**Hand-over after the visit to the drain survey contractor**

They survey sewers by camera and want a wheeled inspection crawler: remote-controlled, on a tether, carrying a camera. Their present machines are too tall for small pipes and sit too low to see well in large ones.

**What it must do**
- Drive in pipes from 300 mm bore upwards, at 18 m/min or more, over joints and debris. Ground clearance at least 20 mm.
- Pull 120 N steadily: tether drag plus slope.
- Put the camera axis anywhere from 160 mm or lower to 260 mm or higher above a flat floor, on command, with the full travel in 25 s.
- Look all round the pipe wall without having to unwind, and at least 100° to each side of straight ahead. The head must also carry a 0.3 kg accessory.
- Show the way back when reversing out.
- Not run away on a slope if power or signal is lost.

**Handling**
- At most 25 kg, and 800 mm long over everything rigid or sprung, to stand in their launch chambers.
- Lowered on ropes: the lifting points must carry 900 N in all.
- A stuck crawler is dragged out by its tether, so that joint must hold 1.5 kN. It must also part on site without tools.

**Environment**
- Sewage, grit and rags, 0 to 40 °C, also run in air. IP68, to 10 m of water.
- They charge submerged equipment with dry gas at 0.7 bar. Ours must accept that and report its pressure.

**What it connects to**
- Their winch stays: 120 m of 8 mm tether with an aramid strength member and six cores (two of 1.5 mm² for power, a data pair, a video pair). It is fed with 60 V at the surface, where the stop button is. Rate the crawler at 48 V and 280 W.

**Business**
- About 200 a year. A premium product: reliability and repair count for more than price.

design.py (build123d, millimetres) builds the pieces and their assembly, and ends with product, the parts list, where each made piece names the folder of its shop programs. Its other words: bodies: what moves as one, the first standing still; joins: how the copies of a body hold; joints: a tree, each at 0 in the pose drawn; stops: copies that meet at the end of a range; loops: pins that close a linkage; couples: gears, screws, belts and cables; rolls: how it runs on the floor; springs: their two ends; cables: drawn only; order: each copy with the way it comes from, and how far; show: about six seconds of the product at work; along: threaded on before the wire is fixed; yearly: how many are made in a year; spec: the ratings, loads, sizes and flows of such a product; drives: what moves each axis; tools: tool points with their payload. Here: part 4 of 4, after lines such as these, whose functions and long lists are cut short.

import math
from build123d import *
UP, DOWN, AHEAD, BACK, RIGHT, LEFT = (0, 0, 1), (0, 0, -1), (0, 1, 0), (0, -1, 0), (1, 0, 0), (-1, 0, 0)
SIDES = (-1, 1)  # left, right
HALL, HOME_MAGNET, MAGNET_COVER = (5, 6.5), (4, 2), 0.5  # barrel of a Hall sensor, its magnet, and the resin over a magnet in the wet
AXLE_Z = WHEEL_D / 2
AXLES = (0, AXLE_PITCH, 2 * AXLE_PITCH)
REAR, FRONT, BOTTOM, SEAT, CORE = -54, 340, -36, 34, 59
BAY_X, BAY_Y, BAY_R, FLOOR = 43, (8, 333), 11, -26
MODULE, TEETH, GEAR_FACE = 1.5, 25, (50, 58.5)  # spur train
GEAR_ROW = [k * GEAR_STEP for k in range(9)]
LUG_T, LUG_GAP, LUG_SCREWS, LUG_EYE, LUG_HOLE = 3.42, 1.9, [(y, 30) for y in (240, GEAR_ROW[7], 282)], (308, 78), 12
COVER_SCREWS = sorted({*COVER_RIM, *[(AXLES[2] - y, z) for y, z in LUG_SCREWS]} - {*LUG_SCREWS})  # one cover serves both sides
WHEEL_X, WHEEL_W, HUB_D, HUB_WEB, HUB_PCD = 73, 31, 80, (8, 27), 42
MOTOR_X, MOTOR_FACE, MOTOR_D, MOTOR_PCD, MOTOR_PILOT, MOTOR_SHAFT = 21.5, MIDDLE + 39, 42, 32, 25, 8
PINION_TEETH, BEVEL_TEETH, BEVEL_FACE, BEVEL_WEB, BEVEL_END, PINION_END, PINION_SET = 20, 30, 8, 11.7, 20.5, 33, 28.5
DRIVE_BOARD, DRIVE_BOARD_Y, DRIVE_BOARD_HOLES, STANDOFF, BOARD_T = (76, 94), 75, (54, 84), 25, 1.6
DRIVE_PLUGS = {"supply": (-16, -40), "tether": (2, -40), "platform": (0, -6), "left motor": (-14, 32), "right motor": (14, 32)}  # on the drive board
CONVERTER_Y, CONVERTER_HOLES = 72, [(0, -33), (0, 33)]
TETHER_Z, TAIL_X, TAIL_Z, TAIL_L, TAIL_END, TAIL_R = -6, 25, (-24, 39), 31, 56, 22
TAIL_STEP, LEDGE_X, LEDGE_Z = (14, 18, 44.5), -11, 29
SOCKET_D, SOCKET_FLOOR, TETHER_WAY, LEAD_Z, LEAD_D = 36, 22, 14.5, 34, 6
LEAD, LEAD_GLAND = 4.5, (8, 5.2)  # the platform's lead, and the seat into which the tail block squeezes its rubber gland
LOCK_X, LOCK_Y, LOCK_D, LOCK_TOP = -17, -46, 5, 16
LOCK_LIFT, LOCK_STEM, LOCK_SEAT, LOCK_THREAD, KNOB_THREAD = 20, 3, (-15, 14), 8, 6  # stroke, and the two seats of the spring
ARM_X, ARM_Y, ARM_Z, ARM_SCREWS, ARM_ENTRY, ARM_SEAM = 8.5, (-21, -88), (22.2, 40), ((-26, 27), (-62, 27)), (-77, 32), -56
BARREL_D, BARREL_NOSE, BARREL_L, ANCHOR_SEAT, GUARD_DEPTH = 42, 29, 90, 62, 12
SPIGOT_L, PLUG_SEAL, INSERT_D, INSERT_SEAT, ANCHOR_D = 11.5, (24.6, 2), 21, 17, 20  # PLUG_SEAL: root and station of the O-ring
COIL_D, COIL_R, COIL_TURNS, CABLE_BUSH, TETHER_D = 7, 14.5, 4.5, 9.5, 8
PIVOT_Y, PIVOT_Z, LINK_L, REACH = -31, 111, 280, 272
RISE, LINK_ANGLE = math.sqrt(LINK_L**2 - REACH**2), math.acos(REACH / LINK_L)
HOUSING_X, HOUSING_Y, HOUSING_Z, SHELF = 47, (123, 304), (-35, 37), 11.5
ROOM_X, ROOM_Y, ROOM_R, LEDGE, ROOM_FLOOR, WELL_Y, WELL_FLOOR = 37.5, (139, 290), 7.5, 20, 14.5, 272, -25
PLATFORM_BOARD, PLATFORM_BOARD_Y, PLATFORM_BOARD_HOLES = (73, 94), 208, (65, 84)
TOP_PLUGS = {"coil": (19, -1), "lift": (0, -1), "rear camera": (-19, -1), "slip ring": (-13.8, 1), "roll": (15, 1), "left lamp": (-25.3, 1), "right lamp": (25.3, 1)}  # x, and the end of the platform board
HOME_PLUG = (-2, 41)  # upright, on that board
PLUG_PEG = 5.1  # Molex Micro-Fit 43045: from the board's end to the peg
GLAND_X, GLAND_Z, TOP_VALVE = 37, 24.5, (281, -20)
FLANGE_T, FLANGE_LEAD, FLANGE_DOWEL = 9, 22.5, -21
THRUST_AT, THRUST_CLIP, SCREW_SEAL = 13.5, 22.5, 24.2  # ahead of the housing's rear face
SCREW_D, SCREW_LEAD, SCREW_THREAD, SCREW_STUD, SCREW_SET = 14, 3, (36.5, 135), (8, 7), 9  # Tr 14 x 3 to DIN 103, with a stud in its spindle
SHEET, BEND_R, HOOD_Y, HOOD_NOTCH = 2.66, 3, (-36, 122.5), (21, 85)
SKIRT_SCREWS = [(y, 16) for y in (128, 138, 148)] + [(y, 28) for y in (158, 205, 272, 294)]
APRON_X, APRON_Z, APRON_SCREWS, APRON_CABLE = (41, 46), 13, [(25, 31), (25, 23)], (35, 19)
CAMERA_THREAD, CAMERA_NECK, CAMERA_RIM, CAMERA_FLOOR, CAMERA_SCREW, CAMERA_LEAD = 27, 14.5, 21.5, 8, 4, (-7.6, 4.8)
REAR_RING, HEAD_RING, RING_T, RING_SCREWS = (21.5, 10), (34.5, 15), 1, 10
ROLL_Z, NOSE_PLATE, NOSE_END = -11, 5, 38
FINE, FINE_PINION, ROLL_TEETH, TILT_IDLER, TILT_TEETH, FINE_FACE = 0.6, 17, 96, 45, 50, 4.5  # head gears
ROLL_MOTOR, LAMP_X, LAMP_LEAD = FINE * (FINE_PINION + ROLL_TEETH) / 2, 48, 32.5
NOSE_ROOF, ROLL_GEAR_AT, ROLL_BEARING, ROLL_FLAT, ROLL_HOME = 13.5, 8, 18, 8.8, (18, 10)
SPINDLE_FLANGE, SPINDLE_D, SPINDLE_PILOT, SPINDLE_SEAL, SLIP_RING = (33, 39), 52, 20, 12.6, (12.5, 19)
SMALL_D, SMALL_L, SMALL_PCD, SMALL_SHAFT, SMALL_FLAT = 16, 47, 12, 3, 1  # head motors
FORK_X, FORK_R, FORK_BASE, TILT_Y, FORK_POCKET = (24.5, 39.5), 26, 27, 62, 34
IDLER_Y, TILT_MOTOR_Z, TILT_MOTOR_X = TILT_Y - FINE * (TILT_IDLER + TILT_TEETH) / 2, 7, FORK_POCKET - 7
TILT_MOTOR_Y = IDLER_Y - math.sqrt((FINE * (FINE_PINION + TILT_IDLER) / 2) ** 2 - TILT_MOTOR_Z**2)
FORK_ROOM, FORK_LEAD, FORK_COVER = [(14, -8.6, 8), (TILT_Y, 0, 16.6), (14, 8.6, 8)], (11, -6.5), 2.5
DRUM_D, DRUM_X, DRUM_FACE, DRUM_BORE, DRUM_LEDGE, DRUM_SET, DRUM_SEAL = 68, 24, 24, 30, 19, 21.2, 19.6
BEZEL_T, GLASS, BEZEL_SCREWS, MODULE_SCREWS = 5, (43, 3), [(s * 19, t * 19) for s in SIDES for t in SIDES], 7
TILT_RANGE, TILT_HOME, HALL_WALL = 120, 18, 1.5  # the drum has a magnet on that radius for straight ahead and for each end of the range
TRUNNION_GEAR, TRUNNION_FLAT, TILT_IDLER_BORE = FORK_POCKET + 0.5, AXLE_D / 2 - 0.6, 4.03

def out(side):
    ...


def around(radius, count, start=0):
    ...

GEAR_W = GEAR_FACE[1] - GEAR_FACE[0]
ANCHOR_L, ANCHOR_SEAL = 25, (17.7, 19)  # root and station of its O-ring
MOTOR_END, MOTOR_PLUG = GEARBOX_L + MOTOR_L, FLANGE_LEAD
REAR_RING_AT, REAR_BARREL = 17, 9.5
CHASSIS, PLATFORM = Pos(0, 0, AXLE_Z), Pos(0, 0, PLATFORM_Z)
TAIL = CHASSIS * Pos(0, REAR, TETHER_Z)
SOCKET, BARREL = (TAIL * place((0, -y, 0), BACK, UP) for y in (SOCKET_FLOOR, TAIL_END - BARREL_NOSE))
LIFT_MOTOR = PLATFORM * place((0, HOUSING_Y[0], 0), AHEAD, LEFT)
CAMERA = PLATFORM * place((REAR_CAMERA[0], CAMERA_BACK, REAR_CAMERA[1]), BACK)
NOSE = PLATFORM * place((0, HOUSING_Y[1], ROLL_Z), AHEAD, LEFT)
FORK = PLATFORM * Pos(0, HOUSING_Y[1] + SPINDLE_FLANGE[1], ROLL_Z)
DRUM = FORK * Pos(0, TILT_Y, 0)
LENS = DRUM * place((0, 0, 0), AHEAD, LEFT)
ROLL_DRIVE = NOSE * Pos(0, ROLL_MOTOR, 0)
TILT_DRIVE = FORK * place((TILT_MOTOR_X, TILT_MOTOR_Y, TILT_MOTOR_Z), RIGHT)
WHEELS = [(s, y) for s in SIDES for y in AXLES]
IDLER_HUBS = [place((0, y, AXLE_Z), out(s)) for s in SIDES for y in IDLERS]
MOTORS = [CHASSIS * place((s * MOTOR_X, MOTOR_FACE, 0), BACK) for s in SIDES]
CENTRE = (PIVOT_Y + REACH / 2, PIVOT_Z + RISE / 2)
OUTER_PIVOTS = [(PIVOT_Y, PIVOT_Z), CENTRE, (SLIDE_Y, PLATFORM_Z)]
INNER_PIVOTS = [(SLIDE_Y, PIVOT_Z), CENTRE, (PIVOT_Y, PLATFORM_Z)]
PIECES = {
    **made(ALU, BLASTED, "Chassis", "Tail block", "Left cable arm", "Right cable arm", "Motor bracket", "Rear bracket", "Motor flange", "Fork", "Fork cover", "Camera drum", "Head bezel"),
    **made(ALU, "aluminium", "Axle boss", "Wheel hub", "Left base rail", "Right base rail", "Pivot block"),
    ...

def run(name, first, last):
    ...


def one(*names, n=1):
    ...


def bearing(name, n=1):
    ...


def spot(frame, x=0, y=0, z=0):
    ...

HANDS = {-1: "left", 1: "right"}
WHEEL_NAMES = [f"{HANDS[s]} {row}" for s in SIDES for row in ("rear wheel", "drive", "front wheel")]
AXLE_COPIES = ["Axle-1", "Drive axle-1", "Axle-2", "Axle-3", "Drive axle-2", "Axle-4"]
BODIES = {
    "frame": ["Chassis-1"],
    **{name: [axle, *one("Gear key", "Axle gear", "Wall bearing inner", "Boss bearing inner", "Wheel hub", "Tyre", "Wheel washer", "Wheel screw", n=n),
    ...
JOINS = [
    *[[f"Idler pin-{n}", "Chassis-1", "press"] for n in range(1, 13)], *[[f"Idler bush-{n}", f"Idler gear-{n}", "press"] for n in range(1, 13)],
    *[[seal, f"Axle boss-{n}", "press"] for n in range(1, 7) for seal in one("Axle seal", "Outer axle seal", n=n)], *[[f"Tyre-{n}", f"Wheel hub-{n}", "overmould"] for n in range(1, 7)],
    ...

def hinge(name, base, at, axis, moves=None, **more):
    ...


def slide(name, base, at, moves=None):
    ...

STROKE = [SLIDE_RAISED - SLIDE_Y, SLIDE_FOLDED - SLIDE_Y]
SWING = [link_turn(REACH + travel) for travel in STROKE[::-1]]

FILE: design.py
JOINTS = [
    *[hinge(name, "frame", [s * WHEEL_X, y, AXLE_Z], RIGHT) for name, (s, y) in zip(WHEEL_NAMES, WHEELS)],
    *[hinge(f"idler {n}", "frame", spot(hub, z=GEAR_FACE[0] + GEAR_W / 2), RIGHT) for n, hub in enumerate(IDLER_HUBS, 1)],
    *[hinge(f"{HANDS[s]} motor", "frame", spot(frame), AHEAD) for s, frame in zip(SIDES, MOTORS)],
    hinge("outer links", "frame", [0, *OUTER_PIVOTS[0]], RIGHT, range=SWING),
    hinge("inner links", "outer links", [0, *CENTRE], LEFT, range=[2 * a for a in SWING]),
    hinge("platform", "inner links", [0, *INNER_PIVOTS[2]], RIGHT, range=SWING),
    slide("foot", "frame", [0, *INNER_PIVOTS[0]]),
    slide("lift", "platform", [0, *OUTER_PIVOTS[2]], "crosshead"),
    *[slide(f"{HANDS[s]} shoe", "platform", [s * HOUSING_X, *OUTER_PIVOTS[2]]) for s in SIDES],
    hinge("lift screw", "platform", spot(LIFT_MOTOR, z=THRUST_AT), AHEAD),
    hinge("head roll", "platform", spot(NOSE, z=ROLL_BEARING), AHEAD, "fork"),
    hinge("roll motor", "platform", spot(ROLL_DRIVE), AHEAD),
    hinge("tilt", "fork", spot(DRUM), RIGHT, "camera", range=[-TILT_RANGE, TILT_RANGE]),
    hinge("tilt idler", "fork", spot(FORK, TRUNNION_GEAR, IDLER_Y), RIGHT),
    hinge("tilt motor", "fork", spot(TILT_DRIVE), RIGHT),
    {**hinge("plug lock", "frame", spot(TAIL, LOCK_X, LOCK_Y, LEDGE_Z), UP, range=[0, LOCK_LIFT]), "type": "slide"},
]


def meshes(follower, driver, ratio):
    """Two gears in mesh, each as (joint, copy)."""
    return {"follows": follower[0], "drive": driver[0], "ratio": ratio, "between": [follower[1], driver[1]]}


def spur_train(k):
    """The couples of one side, from the middle axle to both ends."""
    wheels = iter(zip(WHEEL_NAMES[3 * k:], run("Axle gear", 3 * k + 1, 3 * k + 3)))
    idlers = iter((f"idler {n}", f"Idler gear-{n}") for n in range(6 * k + 1, 6 * k + 7))
    row = [next(wheels if y in AXLES else idlers) for y in GEAR_ROW]
    return [meshes(b, a, -1) for half in (row[4::-1], row[4:]) for a, b in zip(half, half[1:])]


COUPLES = [
    *spur_train(0), *spur_train(1),
    *[meshes((f"{HANDS[s]} motor", f"Bevel pinion-{n}"), (f"{HANDS[s]} drive", f"Bevel wheel-{n}"), -s * BEVEL_TEETH / PINION_TEETH) for n, s in enumerate(SIDES, 1)],
    {**meshes(("lift screw", "Lift screw-1"), ("lift", "Lift nut-1"), -360 / SCREW_LEAD), "unit": True},
    meshes(("roll motor", "Head pinion-1"), ("head roll", "Roll gear-1"), -ROLL_TEETH / FINE_PINION),
    meshes(("tilt idler", "Tilt idler-1"), ("tilt", "Tilt gear-1"), -TILT_TEETH / TILT_IDLER),
    meshes(("tilt motor", "Head pinion-2"), ("tilt idler", "Tilt idler-1"), -TILT_IDLER / FINE_PINION),
]
DRIVES = [
    *[{"joint": f"{HANDS[s]} drive", "by": one("Gearbox", "Motor shaft", n=n), "rated": 4.45, "peak": 5.6, "speed": 360} for n, s in enumerate(SIDES, 1)],
    {"joint": "lift", "by": one("Gearbox", "Motor shaft", n=3), "rated": 1000, "peak": 1000, "speed": 4},  # held to this by its bridge, so that a stall against the pipe's crown bends nothing
    {"joint": "head roll", "by": one("Head motor", "Head motor shaft"), "rated": 0.75, "peak": 1.1, "speed": 30},
    {"joint": "tilt", "by": one("Head motor", "Head motor shaft", n=2), "rated": 0.37, "peak": 0.55, "speed": 40},
]


# Order of assembly

def put(what, way=UP, travel=60):
    return {"put": what if isinstance(what, list) else [what], "from": way, "travel": travel}


def led(what, *path):
    return {"put": what if isinstance(what, list) else [what], "path": path}


def poured(what):
    return {"put": [what], "in_place": "poured"}


def group(name, first, *steps):
    return {"group": name, "steps": [{"put": first if isinstance(first, list) else [first]}, *steps]}


def half_of(name, n, count):
    """The copies of the left (n = 1) or right (n = 2) side."""
    return run(name, (n - 1) * count + 1, n * count)


def gear_motor(n):
    return one("Gearbox", "Motor", "Motor shaft", n=n)


def running_gear(n, s):
    steps, outward, inward = [put(half_of("Idler pin", n, 6), out(s), 30)], out(s), out(-s)
    for k in range(6 * n - 5, 6 * n + 1):
        steps += [group(f"idler {k}", f"Idler gear-{k}", put(f"Idler bush-{k}", outward, 15)), put(f"@idler {k}", outward, 30)]
    for k in range(3 * n - 2, 3 * n + 1):
        bevel_key = [put(f"Bevel spacer-{n}", inward, 20), put(f"Bevel key-{n}", AHEAD, 10)] * ("Drive" in AXLE_COPIES[k - 1])
        steps += [group(f"axle {k}", AXLE_COPIES[k - 1], put(f"Gear key-{k}", AHEAD, 10), put(f"Axle gear-{k}", inward, 35), put(bearing("Wall bearing", k), inward, 25), put(bearing("Boss bearing", k), outward, 50), *bevel_key),
                  put(f"@axle {k}", outward, 45)]
    bosses = [step for k in range(3 * n - 2, 3 * n + 1) for step in (
        group(f"boss {k}", f"Axle boss-{k}", put(f"Outer axle seal-{k}", inward, 30), put(f"Axle seal-{k}", inward, 25), put(f"Boss O-ring-{k}", inward, 15)), put(f"@boss {k}", outward, 20), put(half_of("Boss screw", k, 4), inward, 20))]
    return [*steps, led(f"Bevel wheel-{n}", (-16 * s, 0, 0), (0, 0, 70)), led(f"Bevel circlip-{n}", (-8 * s, 0, 0), (0, 0, 60)), put(f"Side O-ring-{n}", outward, 50),
            group(f"side {n}", f"Side cover-{n}", *bosses), put(f"@side {n}", outward, 50), put(half_of("Cover screw", n, len(COVER_SCREWS)), outward, 25)]


def each_side(*steps):
    """The same steps left and right; each is (name, copies a side, the number before the first, 1 from outside or -1 from inside)."""
    return [put(run(name, first + k * count + 1, first + (k + 1) * count), out(s * way), 28) for k, s in enumerate(SIDES) for name, count, first, way in steps]


def bushed_links(first):
    return [group(f"link {n}", f"Link-{n}", put(half_of("Link bush", n, 3), out(s), 10)) for n, s in enumerate(SIDES, first)]


CLOSE_CHASSIS = [
    group("wheel motors", "Motor bracket-1", *[step for n in (1, 2) for step in (
        put(gear_motor(n), AHEAD, 30), put(half_of("Motor screw", n, 4), BACK, 45), put(f"Bevel pinion-{n}", BACK, 40), put(f"Shaft set screw-{n}", RIGHT, 12))]),
    led("@wheel motors", (0, 7, 0), (0, 0, 80)), put(run("Bracket screw", 1, 2), UP, 70),
    put("Converter-1", UP, 70), put(run("Converter screw", 1, 2), UP, 70), put("Desiccant-1", UP, 70), put(run("Standoff", 1, 4), UP, 75), put("Drive board-1"), put(run("Board screw", 1, 4)),
    put("Fill valve-1", AHEAD, 15),
    group("tail", "Tail block-1", put("Tether socket-1", BACK, 55), put("Plug key-1", UP, 30),  # the arm comes on along its lead, and the lead runs through the gland while that is still slack
          group("cable arm", "Left cable arm-1", put("Right cable arm-1", RIGHT, 15), put("Arm screw-1", RIGHT, 20), put("Cable bush-1", RIGHT, 10), poured("Arm potting-1")), put("@cable arm", BACK, 45),
          put("Arm bolt-1", RIGHT), put("Tail O-ring-1", AHEAD, 10)),
    put("Lead gland-1", BACK, 10), put("@tail", BACK, 20), put(run("Tail screw", 1, 4), BACK, 70),
    put("Lid O-ring-1"), put("Chassis lid-1"), put(run("Lid screw", 1, 10)), put(one("Left base rail", "Right base rail")), put(run("Rail screw", 1, 6)), put(run("Rail end screw", 1, 2)),
]
SCISSOR = [
    group("scissor", "Inner cross bar-1", *bushed_links(3), put("@link 3", LEFT, 20), put("@link 4", RIGHT, 20), *each_side(("Bar screw", 1, 2, 1), ("Pivot pin", 1, 0, -1), ("Pivot block", 1, 0, 1)),
          group("outer links", "Cross bar-1", *bushed_links(1), put("@link 1", LEFT, 20), put("@link 2", RIGHT, 20), *each_side(("Bar screw", 1, 0, 1))), put("@outer links", (0, -REACH / LINK_L, -RISE / LINK_L), LINK_L),
          *each_side(("Pivot screw", 1, 0, 1), ("Centre washer", 1, 0, -1), ("Centre nut", 1, 0, -1))),
    put("@scissor", UP, 60), put("Pivot bar-1", BACK, 30), *each_side(("Base pivot screw", 1, 0, 1)), put("Slider bar-1", AHEAD, 60),
    led(run("Slider sleeve", 1, 2), (0, 50, 0)), *each_side(("Slider", 1, 0, 1)), put("Slider screw-1", LEFT, 45), put("Slider screw-2", RIGHT, 45),
]
NOSE_STEPS = [
    put("Front O-ring-1", AHEAD, 10), put(run("Nose dowel", 1, 2), AHEAD, 15), put(run("Lamp sleeve", 1, 2), AHEAD, 25), put("Spindle lead bush-1", AHEAD, 15),
    group("roll drive", "Nose plate-1", put(one("Head motor", "Head motor shaft"), BACK, 20), put(run("Head motor screw", 1, 2), AHEAD, 20), put("Head pinion-1", AHEAD, 15), put("Home sensor-1", AHEAD, 15)),
    put("@roll drive", AHEAD),
    group("nose", "Nose-1", put(bearing("Roll bearing"), BACK, 30), put("Roll seal-1", AHEAD, 20),
          group("spindle", "Roll spindle-1", put("Short dowel-2", AHEAD, 10), put(one("Slip ring", "Slip ring core"), AHEAD, 35)), put("@spindle", AHEAD, 45),
          group("roll gear", "Roll gear-1", put("Home magnet-1", BACK, 10)), put("@roll gear", BACK, 25), put("Spindle circlip-1", BACK, 15), put(bearing("Rear roll bearing"), BACK, 15),
          put("Nose O-ring-1", BACK, 10), *[put(one("Lamp", "Lamp lens", n=n), AHEAD, 25) for n in (1, 2)]),
    put("@nose", AHEAD, 20), put(run("Nose screw", 1, 4), AHEAD),
]
HOOD = group(
    "hood", "Rear cover-1",
    group("rear bracket", "Rear bracket-1", put("Rope pin-1", LEFT, 20), put("Apron bush-1", AHEAD, 10),
          group("rear camera", "Rear camera body-1", put("Lead seal-1", AHEAD, 10), put("Rear camera O-ring-1", BACK, 15), put("Rear camera module-1", BACK, 20), put("Rear lamp ring-1", BACK, 15),
                group("rear bezel", "Rear camera bezel-1", put("Rear window-1", AHEAD, 15)), put("@rear bezel", BACK, 15)),
          put("@rear camera", LEFT, 20), put("Camera screw-1", RIGHT, 50)),
    put("@rear bracket", AHEAD, 40), put(run("Apron screw", 1, 2), BACK, 20))
TOP = [
    group("platform", "Platform housing-1", put("Screw seal-1", BACK, 40), put("Short dowel-1", BACK, 25), put("Lift sleeve-1", BACK, 25),
          group("crosshead", "Crosshead-1", put("Limit magnet-1", UP, 10), put("Lift nut-1", UP, 25)), put("@crosshead", DOWN),
          group("lift drive", gear_motor(3), put("Screw spindle-1", AHEAD, 30), put("Spindle set screw-1", LEFT, 30), put("Motor flange-1", AHEAD, 45), put(run("Motor screw", 9, 12), AHEAD, 45),
                put(bearing("Thrust bearing"), AHEAD, 30), put("Thrust circlip-1", AHEAD, 20), put("Lift screw-1", AHEAD, 15)), put("@lift drive", BACK, 150),
          put("Screw trough-1", DOWN, 30), put(run("Trough screw", 1, 4), DOWN, 20), put("Platform desiccant-1", UP, 70),
          group("can", "Motor can-1", put("Can O-ring-1", AHEAD, 10)), put("@can", BACK, 150), put(run("Can screw", 1, 4), BACK, 160), put(one("Coil gland", "Camera gland"), BACK, 160), put("Fill valve-2", RIGHT, 15),
          put("Platform board-1"), put(run("Board screw", 5, 8)), *NOSE_STEPS, HOOD, led("@hood", (0, 0, 80)), *each_side(("Skirt screw", len(SKIRT_SCREWS), 0, 1)), put("Top O-ring-1"), put("Platform lid-1"), put(run("Top screw", 1, 8))),
    put("@platform", UP, 100), *each_side(("Ear screw", 1, 0, 1), ("Block screw", 2, 0, 1), ("Slider", 1, 2, 1), ("Pivot screw", 1, 2, 1)),
]
HEAD = [
    group("fork", "Fork-1", put(one("Head motor", "Head motor shaft", n=2), LEFT, 85), put(run("Head motor screw", 3, 4), RIGHT, 25), put("Head pinion-2", RIGHT, 15), put("Tilt idler pin-1", RIGHT, 20),
          put("Tilt idler-1", RIGHT, 15), put("Home sensor-2", LEFT, 20), *each_side(("Tilt seal", 1, 0, 1)), put("Fork O-ring-1", BACK, 10)), put("@fork", AHEAD, 20), put(run("Fork screw", 1, 4), AHEAD, 90),
    group("camera", "Camera drum-1", put(run("Home magnet", 2, 4), LEFT, 10), group("module", "Zoom module-1", put("Head desiccant-1", BACK, 20)), put("@module", AHEAD),
          put(run("Module seal", 1, 2), BACK, 15), put(run("Module screw", 1, 2), BACK, 20), put("Head lamp ring-1", AHEAD, 15), put(run("Ring screw", 1, 2), AHEAD, 15), put("Window O-ring-1", AHEAD, 10),
          put("Head window-1", AHEAD, 10), put("Head bezel-1", AHEAD, 15), put(run("Bezel screw", 1, 4), AHEAD, 15)), put("@camera", AHEAD, 70),
    *[step for n, (s, pin) in enumerate(zip(SIDES, one("Trunnion", "Tilt gear")), 1) for step in (
        group(f"trunnion {n}", pin, put(bearing("Tilt bearing", n), out(-s), 25), put(f"Trunnion O-ring-{n}", out(-s), 10)), put(f"@trunnion {n}", out(s), 30))],
    put(run("Drum set screw", 1, 2), DOWN, 35), *each_side(("Fork cover O-ring", 1, 0, 1), ("Fork cover", 1, 0, 1), ("Fork cover screw", 5, 0, 1)),
]
LAST = [
    *each_side(("Lug spacer", 1, 0, 1)), *[put(f"{HANDS[s].title()} lifting lug-1", out(s), 40) for s in SIDES], *each_side(("Lug screw", len(LUG_SCREWS), 0, 1)),
    *[step for n, (s, _) in enumerate(WHEELS, 1) for step in (  # the tyre is moulded onto its hub, not pushed on
        group(f"wheel {n}", f"Wheel hub-{n}", put(f"Tyre-{n}", out(s), 40)), put(f"@wheel {n}", out(s), 35), put(f"Wheel washer-{n}", out(s), 15), put(f"Wheel screw-{n}", out(s), 25))],
    group("plug", "Plug barrel-1", put("Spring guard-1", BACK, 20),
          group("anchor", "Anchor cone-1", poured("Potting-1"), put("Anchor O-ring-1", BACK, 15)), put("@anchor", AHEAD, 70), put("Plug insert-1", AHEAD, 35), put("Plug O-ring-1", AHEAD, 15)), put("@plug", BACK, 45),
    group("lock", "Locking pin-1", put("Locking spring-1", UP, 35), put("Locking pin body-1", UP, 35), put("Locking knob-1", UP, 15)), put("@lock", UP, 50),
]
ORDER = [{"put": ["Chassis-1"]}, *running_gear(1, -1), *running_gear(2, 1), *CLOSE_CHASSIS, *SCISSOR, *TOP, *HEAD, *LAST]


# Cables

def way_of(body, frame, *stops):
    """Points of a cable on one body, each (point, direction) in that frame's coordinates."""
    return [[body, spot(frame, *point), spot(Location((0, 0, 0), frame.orientation), *Vector(way).normalized())] for point, way in stops]


def cable(d, finish, *ways):
    return {"d": d, "finish": finish, "through": [stop for way in ways for stop in way]}


def coil():
    """The turns of the retractile cable, from the platform's apron down to the cable arm."""
    axis = Edge.make_spline([Vector(p) for p in COIL_AXIS])
    count = round(4 * COIL_TURNS)

    def turn(t):
        way = axis % t
        across = (Vector(RIGHT) - way * way.X).normalized()
        angle = COIL_START + COIL_TURNS * math.tau * t
        return axis @ t + (across * math.cos(angle) + way.cross(across) * math.sin(angle)) * COIL_R

    return [way_of("platform" if k < count / 2 else "frame", Location(), (tuple(turn(k / count)), tuple(turn(min(1, k / count + 0.001)) - turn(max(0, k / count - 0.001))))) for k in range(count + 1)]


COIL_AXIS, COIL_START = [(27, -60, 174), (38, -77, 147), (42, -98, 114), (33, -123, 86)], math.pi
ORANGE, HARNESS, POWER, FLEX = "#f0642d plastic", 2.6, 2.4, 1.2
DRIVE_TOP, TOP_PLUG = FLOOR + STANDOFF + BOARD_T + 7, LEDGE + BOARD_T + 2.5
BOARD_FRONT = PLATFORM_BOARD_Y + PLATFORM_BOARD[1] / 2


def drive_plug(name):
    x, y = DRIVE_PLUGS[name]
    return (x, DRIVE_BOARD_Y + y, DRIVE_TOP)


def top_plug(name, inside=0):
    x, end = TOP_PLUGS[name]
    return (x, PLATFORM_BOARD_Y + end * (PLATFORM_BOARD[1] / 2 - inside), TOP_PLUG)


SOCKET_BACK, TETHER_END = REAR - SOCKET_FLOOR + 10, [((0, -270, AXLE_Z + TETHER_Z), BACK), ((21, -368, 35), (0.35, -1, -0.3)), ((48, -429, 15), (0.5, -1, -0.2))]
LENS_WAY, FORK_WALL, WIRES = FORK_X[1] - 0.8, FORK_POCKET - 1.5, ("red plastic", "black plastic")
RING_LEADS, REAR_LEADS = around(13.5, 6)[1:3], around(9.3, 1, 230) + around(6.2, 1, 270)  # plus and minus on the two lamp rings

# Rails. 60 V, 7 A: surface unit, through its fuse, its stop button and 120 m of tether (2 x 1.5 mm2, 2.8 ohm), to the socket and the converter, which sees 48 V in work and 40 V at 280 W.
# The stop button cuts this rail and so every drive. Nothing on board is over 60 V, so no piece needs an earth.
# 24 V, 12.5 A: converter to the drive board (10 A fuse), and on through a 5 A fuse and the coiled cable to the platform board (4 A fuse). 12 V, 2 A and 3.3 V, 1 A: regulators on the boards.
# Wheel motors (2.8 A, peak 3.55 A) and their encoders: one DRV8245 each on the drive board (about 1 W of loss), which reports its current, by a harness of six PTFE wires over each motor.
# Lift motor (0.9 A in work, held to 80 rpm) and encoder: DRV8871 on the platform board, limited to 1.5 A, the same harness through sleeve, flange and can. The encoder shows a stall.
# Two Hall switches on that board see the crosshead's magnet in the last 10 mm of its travel; the encoder, zeroed against the slots' ends, counts on from there and stops it 0.3 mm short of them.
# Roll motor (12 V, 0.4 A, peak 0.6 A) and encoder: DRV8871, short flat lead. Its home sensor in the nose plate has a lead of its own.
# Tilt motor and encoder: DRV8871, through the slip ring and the fork's cross hole. Its home sensor takes the same way; the middle magnet shows it the other pole than the two end ones.
# Zoom module (12 V) and its lamp ring: slip ring, left arm of the fork, hollow trunnion. Nose lamps (24 V, 0.42 A each): one MOSFET, a pair of wires to each.
# Rear camera (12 V): own lead and gland; two wires go on from the module to its ring, on a pair of its own through coil and tether, beside the RS-485 pair.
# The RS-485 pair has surge diodes on both boards: at the drive board's tether socket, and a TVS array at the platform board's coil socket.
# Each board has a pressure sensor for its own housing, and the drive board the inclinometer.
# No two sockets of a board take the same plug unless they are wired alike. The plugs' housings go on after the leads are threaded, and are left out
CABLES = [
    cable(TETHER_D, ORANGE, way_of("frame", BARREL, ((0, 0, ANCHOR_SEAT - ANCHOR_L), UP), ((0, 0, BARREL_L), UP)), way_of("frame", Location(), *TETHER_END, ((75, -480, 4), (0.55, -1, 0)))),
    *[cable(d, colour, way_of("frame", BARREL, ((x, y, INSERT_SEAT), UP), ((1.6 * x, 1.6 * y, INSERT_SEAT + 9), UP), ((0.7 * x, 0.7 * y, ANCHOR_SEAT - ANCHOR_L), UP)))  # cores, with slack to crimp them
      for (x, y), d, colour in zip(around(3, 3), (POWER, POWER, 3), (*WIRES, "grey plastic"))],
    cable(17, "#d9aab0 plastic", way_of("frame", BARREL, ((0, 0, BARREL_L - GUARD_DEPTH), UP)), way_of("frame", Location(), *TETHER_END)),  # a hose over the tether, not a second cable
    *[cable(POWER, colour, way_of("frame", CHASSIS, ((x, SOCKET_BACK, TETHER_Z - 2), AHEAD), ((x, BAY_Y[0], TETHER_Z - 2), AHEAD), ((x - 5, CONVERTER_Y - 29, FLOOR + 8), AHEAD))) for x, colour in zip((-3.5, -0.5), WIRES)],
    cable(3, "grey plastic", way_of("frame", CHASSIS, ((2, SOCKET_BACK, TETHER_Z + 2), AHEAD), ((2, BAY_Y[0], TETHER_Z + 2), AHEAD), ((2, 18, 6), UP), ((2, 27.5, 18), AHEAD), (drive_plug("tether"), DOWN))),
    *[cable(POWER, colour, way_of("frame", CHASSIS, ((x + 1, CONVERTER_Y - 29, FLOOR + 8), BACK), ((x, 28, FLOOR + 8), BACK), ((x, 17, -6), UP), ((x, 17, 9), UP), ((x, 27, 19), AHEAD), ((x, *drive_plug("supply")[1:]), DOWN)))
      for x, colour in zip((DRIVE_PLUGS["supply"][0] + 2 * s for s in SIDES), WIRES)],
    *[cable(HARNESS, "grey plastic", way_of("frame", CHASSIS, (drive_plug(f"{HANDS[s]} motor"), UP), ((s * 14.5, 122, MOTOR_PLUG + 1), AHEAD), ((s * MOTOR_X, MOTOR_FACE + 5, MOTOR_PLUG), AHEAD),
                                           ((s * MOTOR_X, MOTOR_FACE + MOTOR_END + 3, MOTOR_PLUG), AHEAD))) for s in SIDES],
    cable(LEAD, "grey plastic", way_of("frame", CHASSIS, (drive_plug("platform"), UP), ((0, 57, TETHER_Z + LEAD_Z), BACK), ((0, BAY_Y[0], TETHER_Z + LEAD_Z), BACK), ((0, REAR + ARM_ENTRY[0], TETHER_Z + LEAD_Z), BACK))),
    cable(COIL_D, ORANGE, way_of("platform", PLATFORM, ((GLAND_X, HOUSING_Y[0] + 7, GLAND_Z), BACK), ((GLAND_X, 95, GLAND_Z), BACK), ((APRON_CABLE[0], -15, APRON_CABLE[1]), BACK), ((APRON_CABLE[0], HOOD_Y[0], APRON_CABLE[1]), BACK)),
          *coil(), way_of("frame", TAIL, ((ARM_X + 8, *ARM_ENTRY), LEFT), ((1, *ARM_ENTRY), LEFT))),
    cable(3, "grey plastic", way_of("platform", PLATFORM, ((GLAND_X - 1, HOUSING_Y[0] + 7, GLAND_Z), AHEAD), ((34.5, 141, GLAND_Z), (-0.45, 1, 0)), (top_plug("coil"), AHEAD), (top_plug("coil", PLUG_PEG), AHEAD))),
    cable(3, "black rubber", way_of("platform", CAMERA, ((*CAMERA_LEAD, CAMERA_FLOOR), DOWN), ((*CAMERA_LEAD, -8), DOWN)),
          way_of("platform", PLATFORM, ((-GLAND_X, 95, GLAND_Z), AHEAD), ((-GLAND_X, HOUSING_Y[0] + 7, GLAND_Z), AHEAD), ((-34.5, 142, GLAND_Z), (0.5, 1, 0)), (top_plug("rear camera"), AHEAD))),
    cable(HARNESS, "grey plastic", way_of("platform", PLATFORM, (top_plug("lift"), BACK), ((0, ROOM_Y[0], FLANGE_LEAD), BACK), ((0, HOUSING_Y[0], FLANGE_LEAD), BACK), ((0, HOUSING_Y[0] - MOTOR_END - 3, MOTOR_PLUG), BACK))),
    cable(FLEX, "grey plastic", way_of("platform", PLATFORM, (top_plug("roll"), AHEAD), ((12, BOARD_FRONT + 5, TOP_PLUG), LEFT), ((7, BOARD_FRONT + 5, TOP_PLUG), LEFT))),
    cable(FLEX, "grey plastic", way_of("platform", PLATFORM, ((HOME_PLUG[0], PLATFORM_BOARD_Y + HOME_PLUG[1], TOP_PLUG + 2), UP), ((-10, BOARD_FRONT, 32), (-1, 1, 0)), ((-20, 276, 14), DOWN),
                                       ((-ROLL_HOME[0], ROOM_Y[1], ROLL_Z + ROLL_HOME[1]), AHEAD)), way_of("platform", NOSE, ((*ROLL_HOME, 0), UP))),
    *[cable(FLEX, colour, way_of("platform", PLATFORM, ((TOP_PLUGS[f"{HANDS[s]} lamp"][0] + core, BOARD_FRONT, TOP_PLUG), AHEAD), ((s * 30 + core, 276, 7), DOWN), ((s * LAMP_LEAD, ROOM_Y[1], ROLL_Z + core), AHEAD)),
            way_of("platform", NOSE, ((-s * LAMP_LEAD, core, 4.5), UP), ((-s * (LAMP_LEAD + LAMP_X) / 2, core, 10), out(-s)), ((-s * LAMP_X, core, 15.5), UP), ((-s * LAMP_X, core, NOSE_END - 15), UP)))
      for s in SIDES for core, colour in zip((0.65, -0.65), WIRES)],
    cable(3, "grey plastic", way_of("platform", PLATFORM, (top_plug("slip ring"), AHEAD), ((-14, 275, 8), (0.4, 0, -1)), ((0, ROOM_Y[1] + 2, ROLL_Z), AHEAD)), way_of("platform", NOSE, ((0, 0, SPINDLE_FLANGE[1] - SLIP_RING[1] - 7.1), UP))),
    cable(FLEX, "grey plastic", way_of("fork", FORK, ((0, -2, -3), AHEAD), ((0, 4, -3.5), AHEAD), ((-6.5, FORK_LEAD[0] - 1, -5), LEFT), ((-FORK_WALL, FORK_LEAD[0] - 1, -5), LEFT), ((0.7 - LENS_WAY, 13, 1), (0, 0.45, 1)),
                                       ((-FORK_WALL, TILT_MOTOR_Y, TILT_MOTOR_Z), RIGHT), ((TILT_MOTOR_X - SMALL_L, TILT_MOTOR_Y, TILT_MOTOR_Z), RIGHT))),
    cable(FLEX, "orange plastic", way_of("fork", FORK, ((1.5, -2, -3.5), AHEAD), ((1.5, 5, -4), AHEAD), ((-6, FORK_LEAD[0] + 1, FORK_LEAD[1]), LEFT), ((-FORK_WALL, FORK_LEAD[0] + 1, FORK_LEAD[1]), LEFT),
                                         ((-LENS_WAY + 0.5, 18, FORK_LEAD[1]), AHEAD), ((-LENS_WAY, TILT_Y - 5, 0), AHEAD), ((-LENS_WAY + 5, TILT_Y, 0), RIGHT)), way_of("camera", DRUM, ((-12, 0, 0), RIGHT))),
    cable(0.8, "grey plastic", way_of("fork", FORK, ((-1.5, -2, -3.5), AHEAD), ((-1.5, 4, -4.5), AHEAD), ((-7, FORK_LEAD[0], FORK_LEAD[1] - 2), LEFT), ((-FORK_WALL, FORK_LEAD[0], FORK_LEAD[1] - 2), LEFT),
                                      ((-FORK_POCKET - 2, 18, FORK_LEAD[1] - 2.5), AHEAD), ((-FORK_POCKET - 2.5, TILT_Y - TILT_HOME - 4, -1.5), (0, 1, 0.5)), ((-FORK_X[0] - HALL_WALL - HALL[1], TILT_Y - TILT_HOME, 0), RIGHT))),
    *[cable(0.8, colour, way_of("camera", LENS, ((0.89 * x, 0.89 * y, 6), (x, y, 30)), ((x, y, DRUM_LEDGE), UP))) for (x, y), colour in zip(RING_LEADS, WIRES)],
    *[cable(0.45, colour, way_of("platform", CAMERA, ((*tuple(Vector(x, y).normalized() * REAR_BARREL / 2)[:2], REAR_RING_AT + 2.5), (x, y, 0)), ((x, y, REAR_RING_AT + RING_T), DOWN)))
      for (x, y), colour in zip(REAR_LEADS, WIRES)],
]

product = {
    "name": "Six-wheel sewer inspection crawler", "yearly": 200, "pieces": PIECES, "bodies": BODIES, "joins": JOINS, "joints": JOINTS, "couples": COUPLES, "drives": DRIVES,
    "loops": [{"between": pair, "at": [x, *pivot], "axis": RIGHT} for pair, x, pivot in (
        (["outer links", "crosshead"], 0, OUTER_PIVOTS[2]), (["inner links", "foot"], 0, INNER_PIVOTS[0]), *[([f"{HANDS[s]} shoe", "crosshead"], s * HOUSING_X, OUTER_PIVOTS[2]) for s in SIDES])],
    "stops": [{"joint": joint, "at": end, "between": pair} for joint, pair in (
        ("left shoe", ["Slider-3", "Rear cover-1"]), ("right shoe", ["Slider-4", "Rear cover-1"]), ("foot", ["Slider-2", "Right base rail-1"])) for end in STROKE]
    + [{"joint": "plug lock", "at": end, "between": [part, "Locking pin body-1"]} for end, part in ((0, "Locking knob-1"), (LOCK_LIFT, "Locking pin-1"))],
    "springs": [{"copy": "Locking spring-1", **{end: [body, spot(TAIL, LOCK_X, LOCK_Y, LEDGE_Z + z)] for end, body, z in zip(("from", "to"), ("plug lock", "frame"), LOCK_SEAT)}}],
    "rolls": {"along": AHEAD, "wheels": [[name, f"Tyre-{n}"] for n, name in enumerate(WHEEL_NAMES, 1)]},
    "tools": [{"on": "Camera drum-1", "at": spot(DRUM, y=DRUM_FACE + BEZEL_T), "payload_kg": 0.3}],
    "cables": CABLES, "order": ORDER,
    "show": [{"light": True, "seconds": 0.3}, {"move": {"roll": 250}, "seconds": 1.5}, {"move": {"lift": -60}, "seconds": 1.5}, {"move": {"tilt": 90}, "seconds": 0.8}, {"move": {"head roll": 360}, "seconds": 1.5},
             {"move": {"tilt": -40, "lift": 0}, "seconds": 1.2}],
    "spec": {"grams": 20500, "volts": 48, "watts": 280, "ip": 68,
             "loads": [{"on": "Plug barrel-1", "newtons": 1500, "way": BACK}, {"on": "Pivot bar-1", "newtons": 450, "way": UP}, *[{"on": f"{HANDS[s].title()} lifting lug-1", "newtons": 225, "way": UP} for s in SIDES],
                       {"in": "Chassis-1", "bar": 0.7}, {"in": "Platform housing-1", "bar": 0.7}]},
}
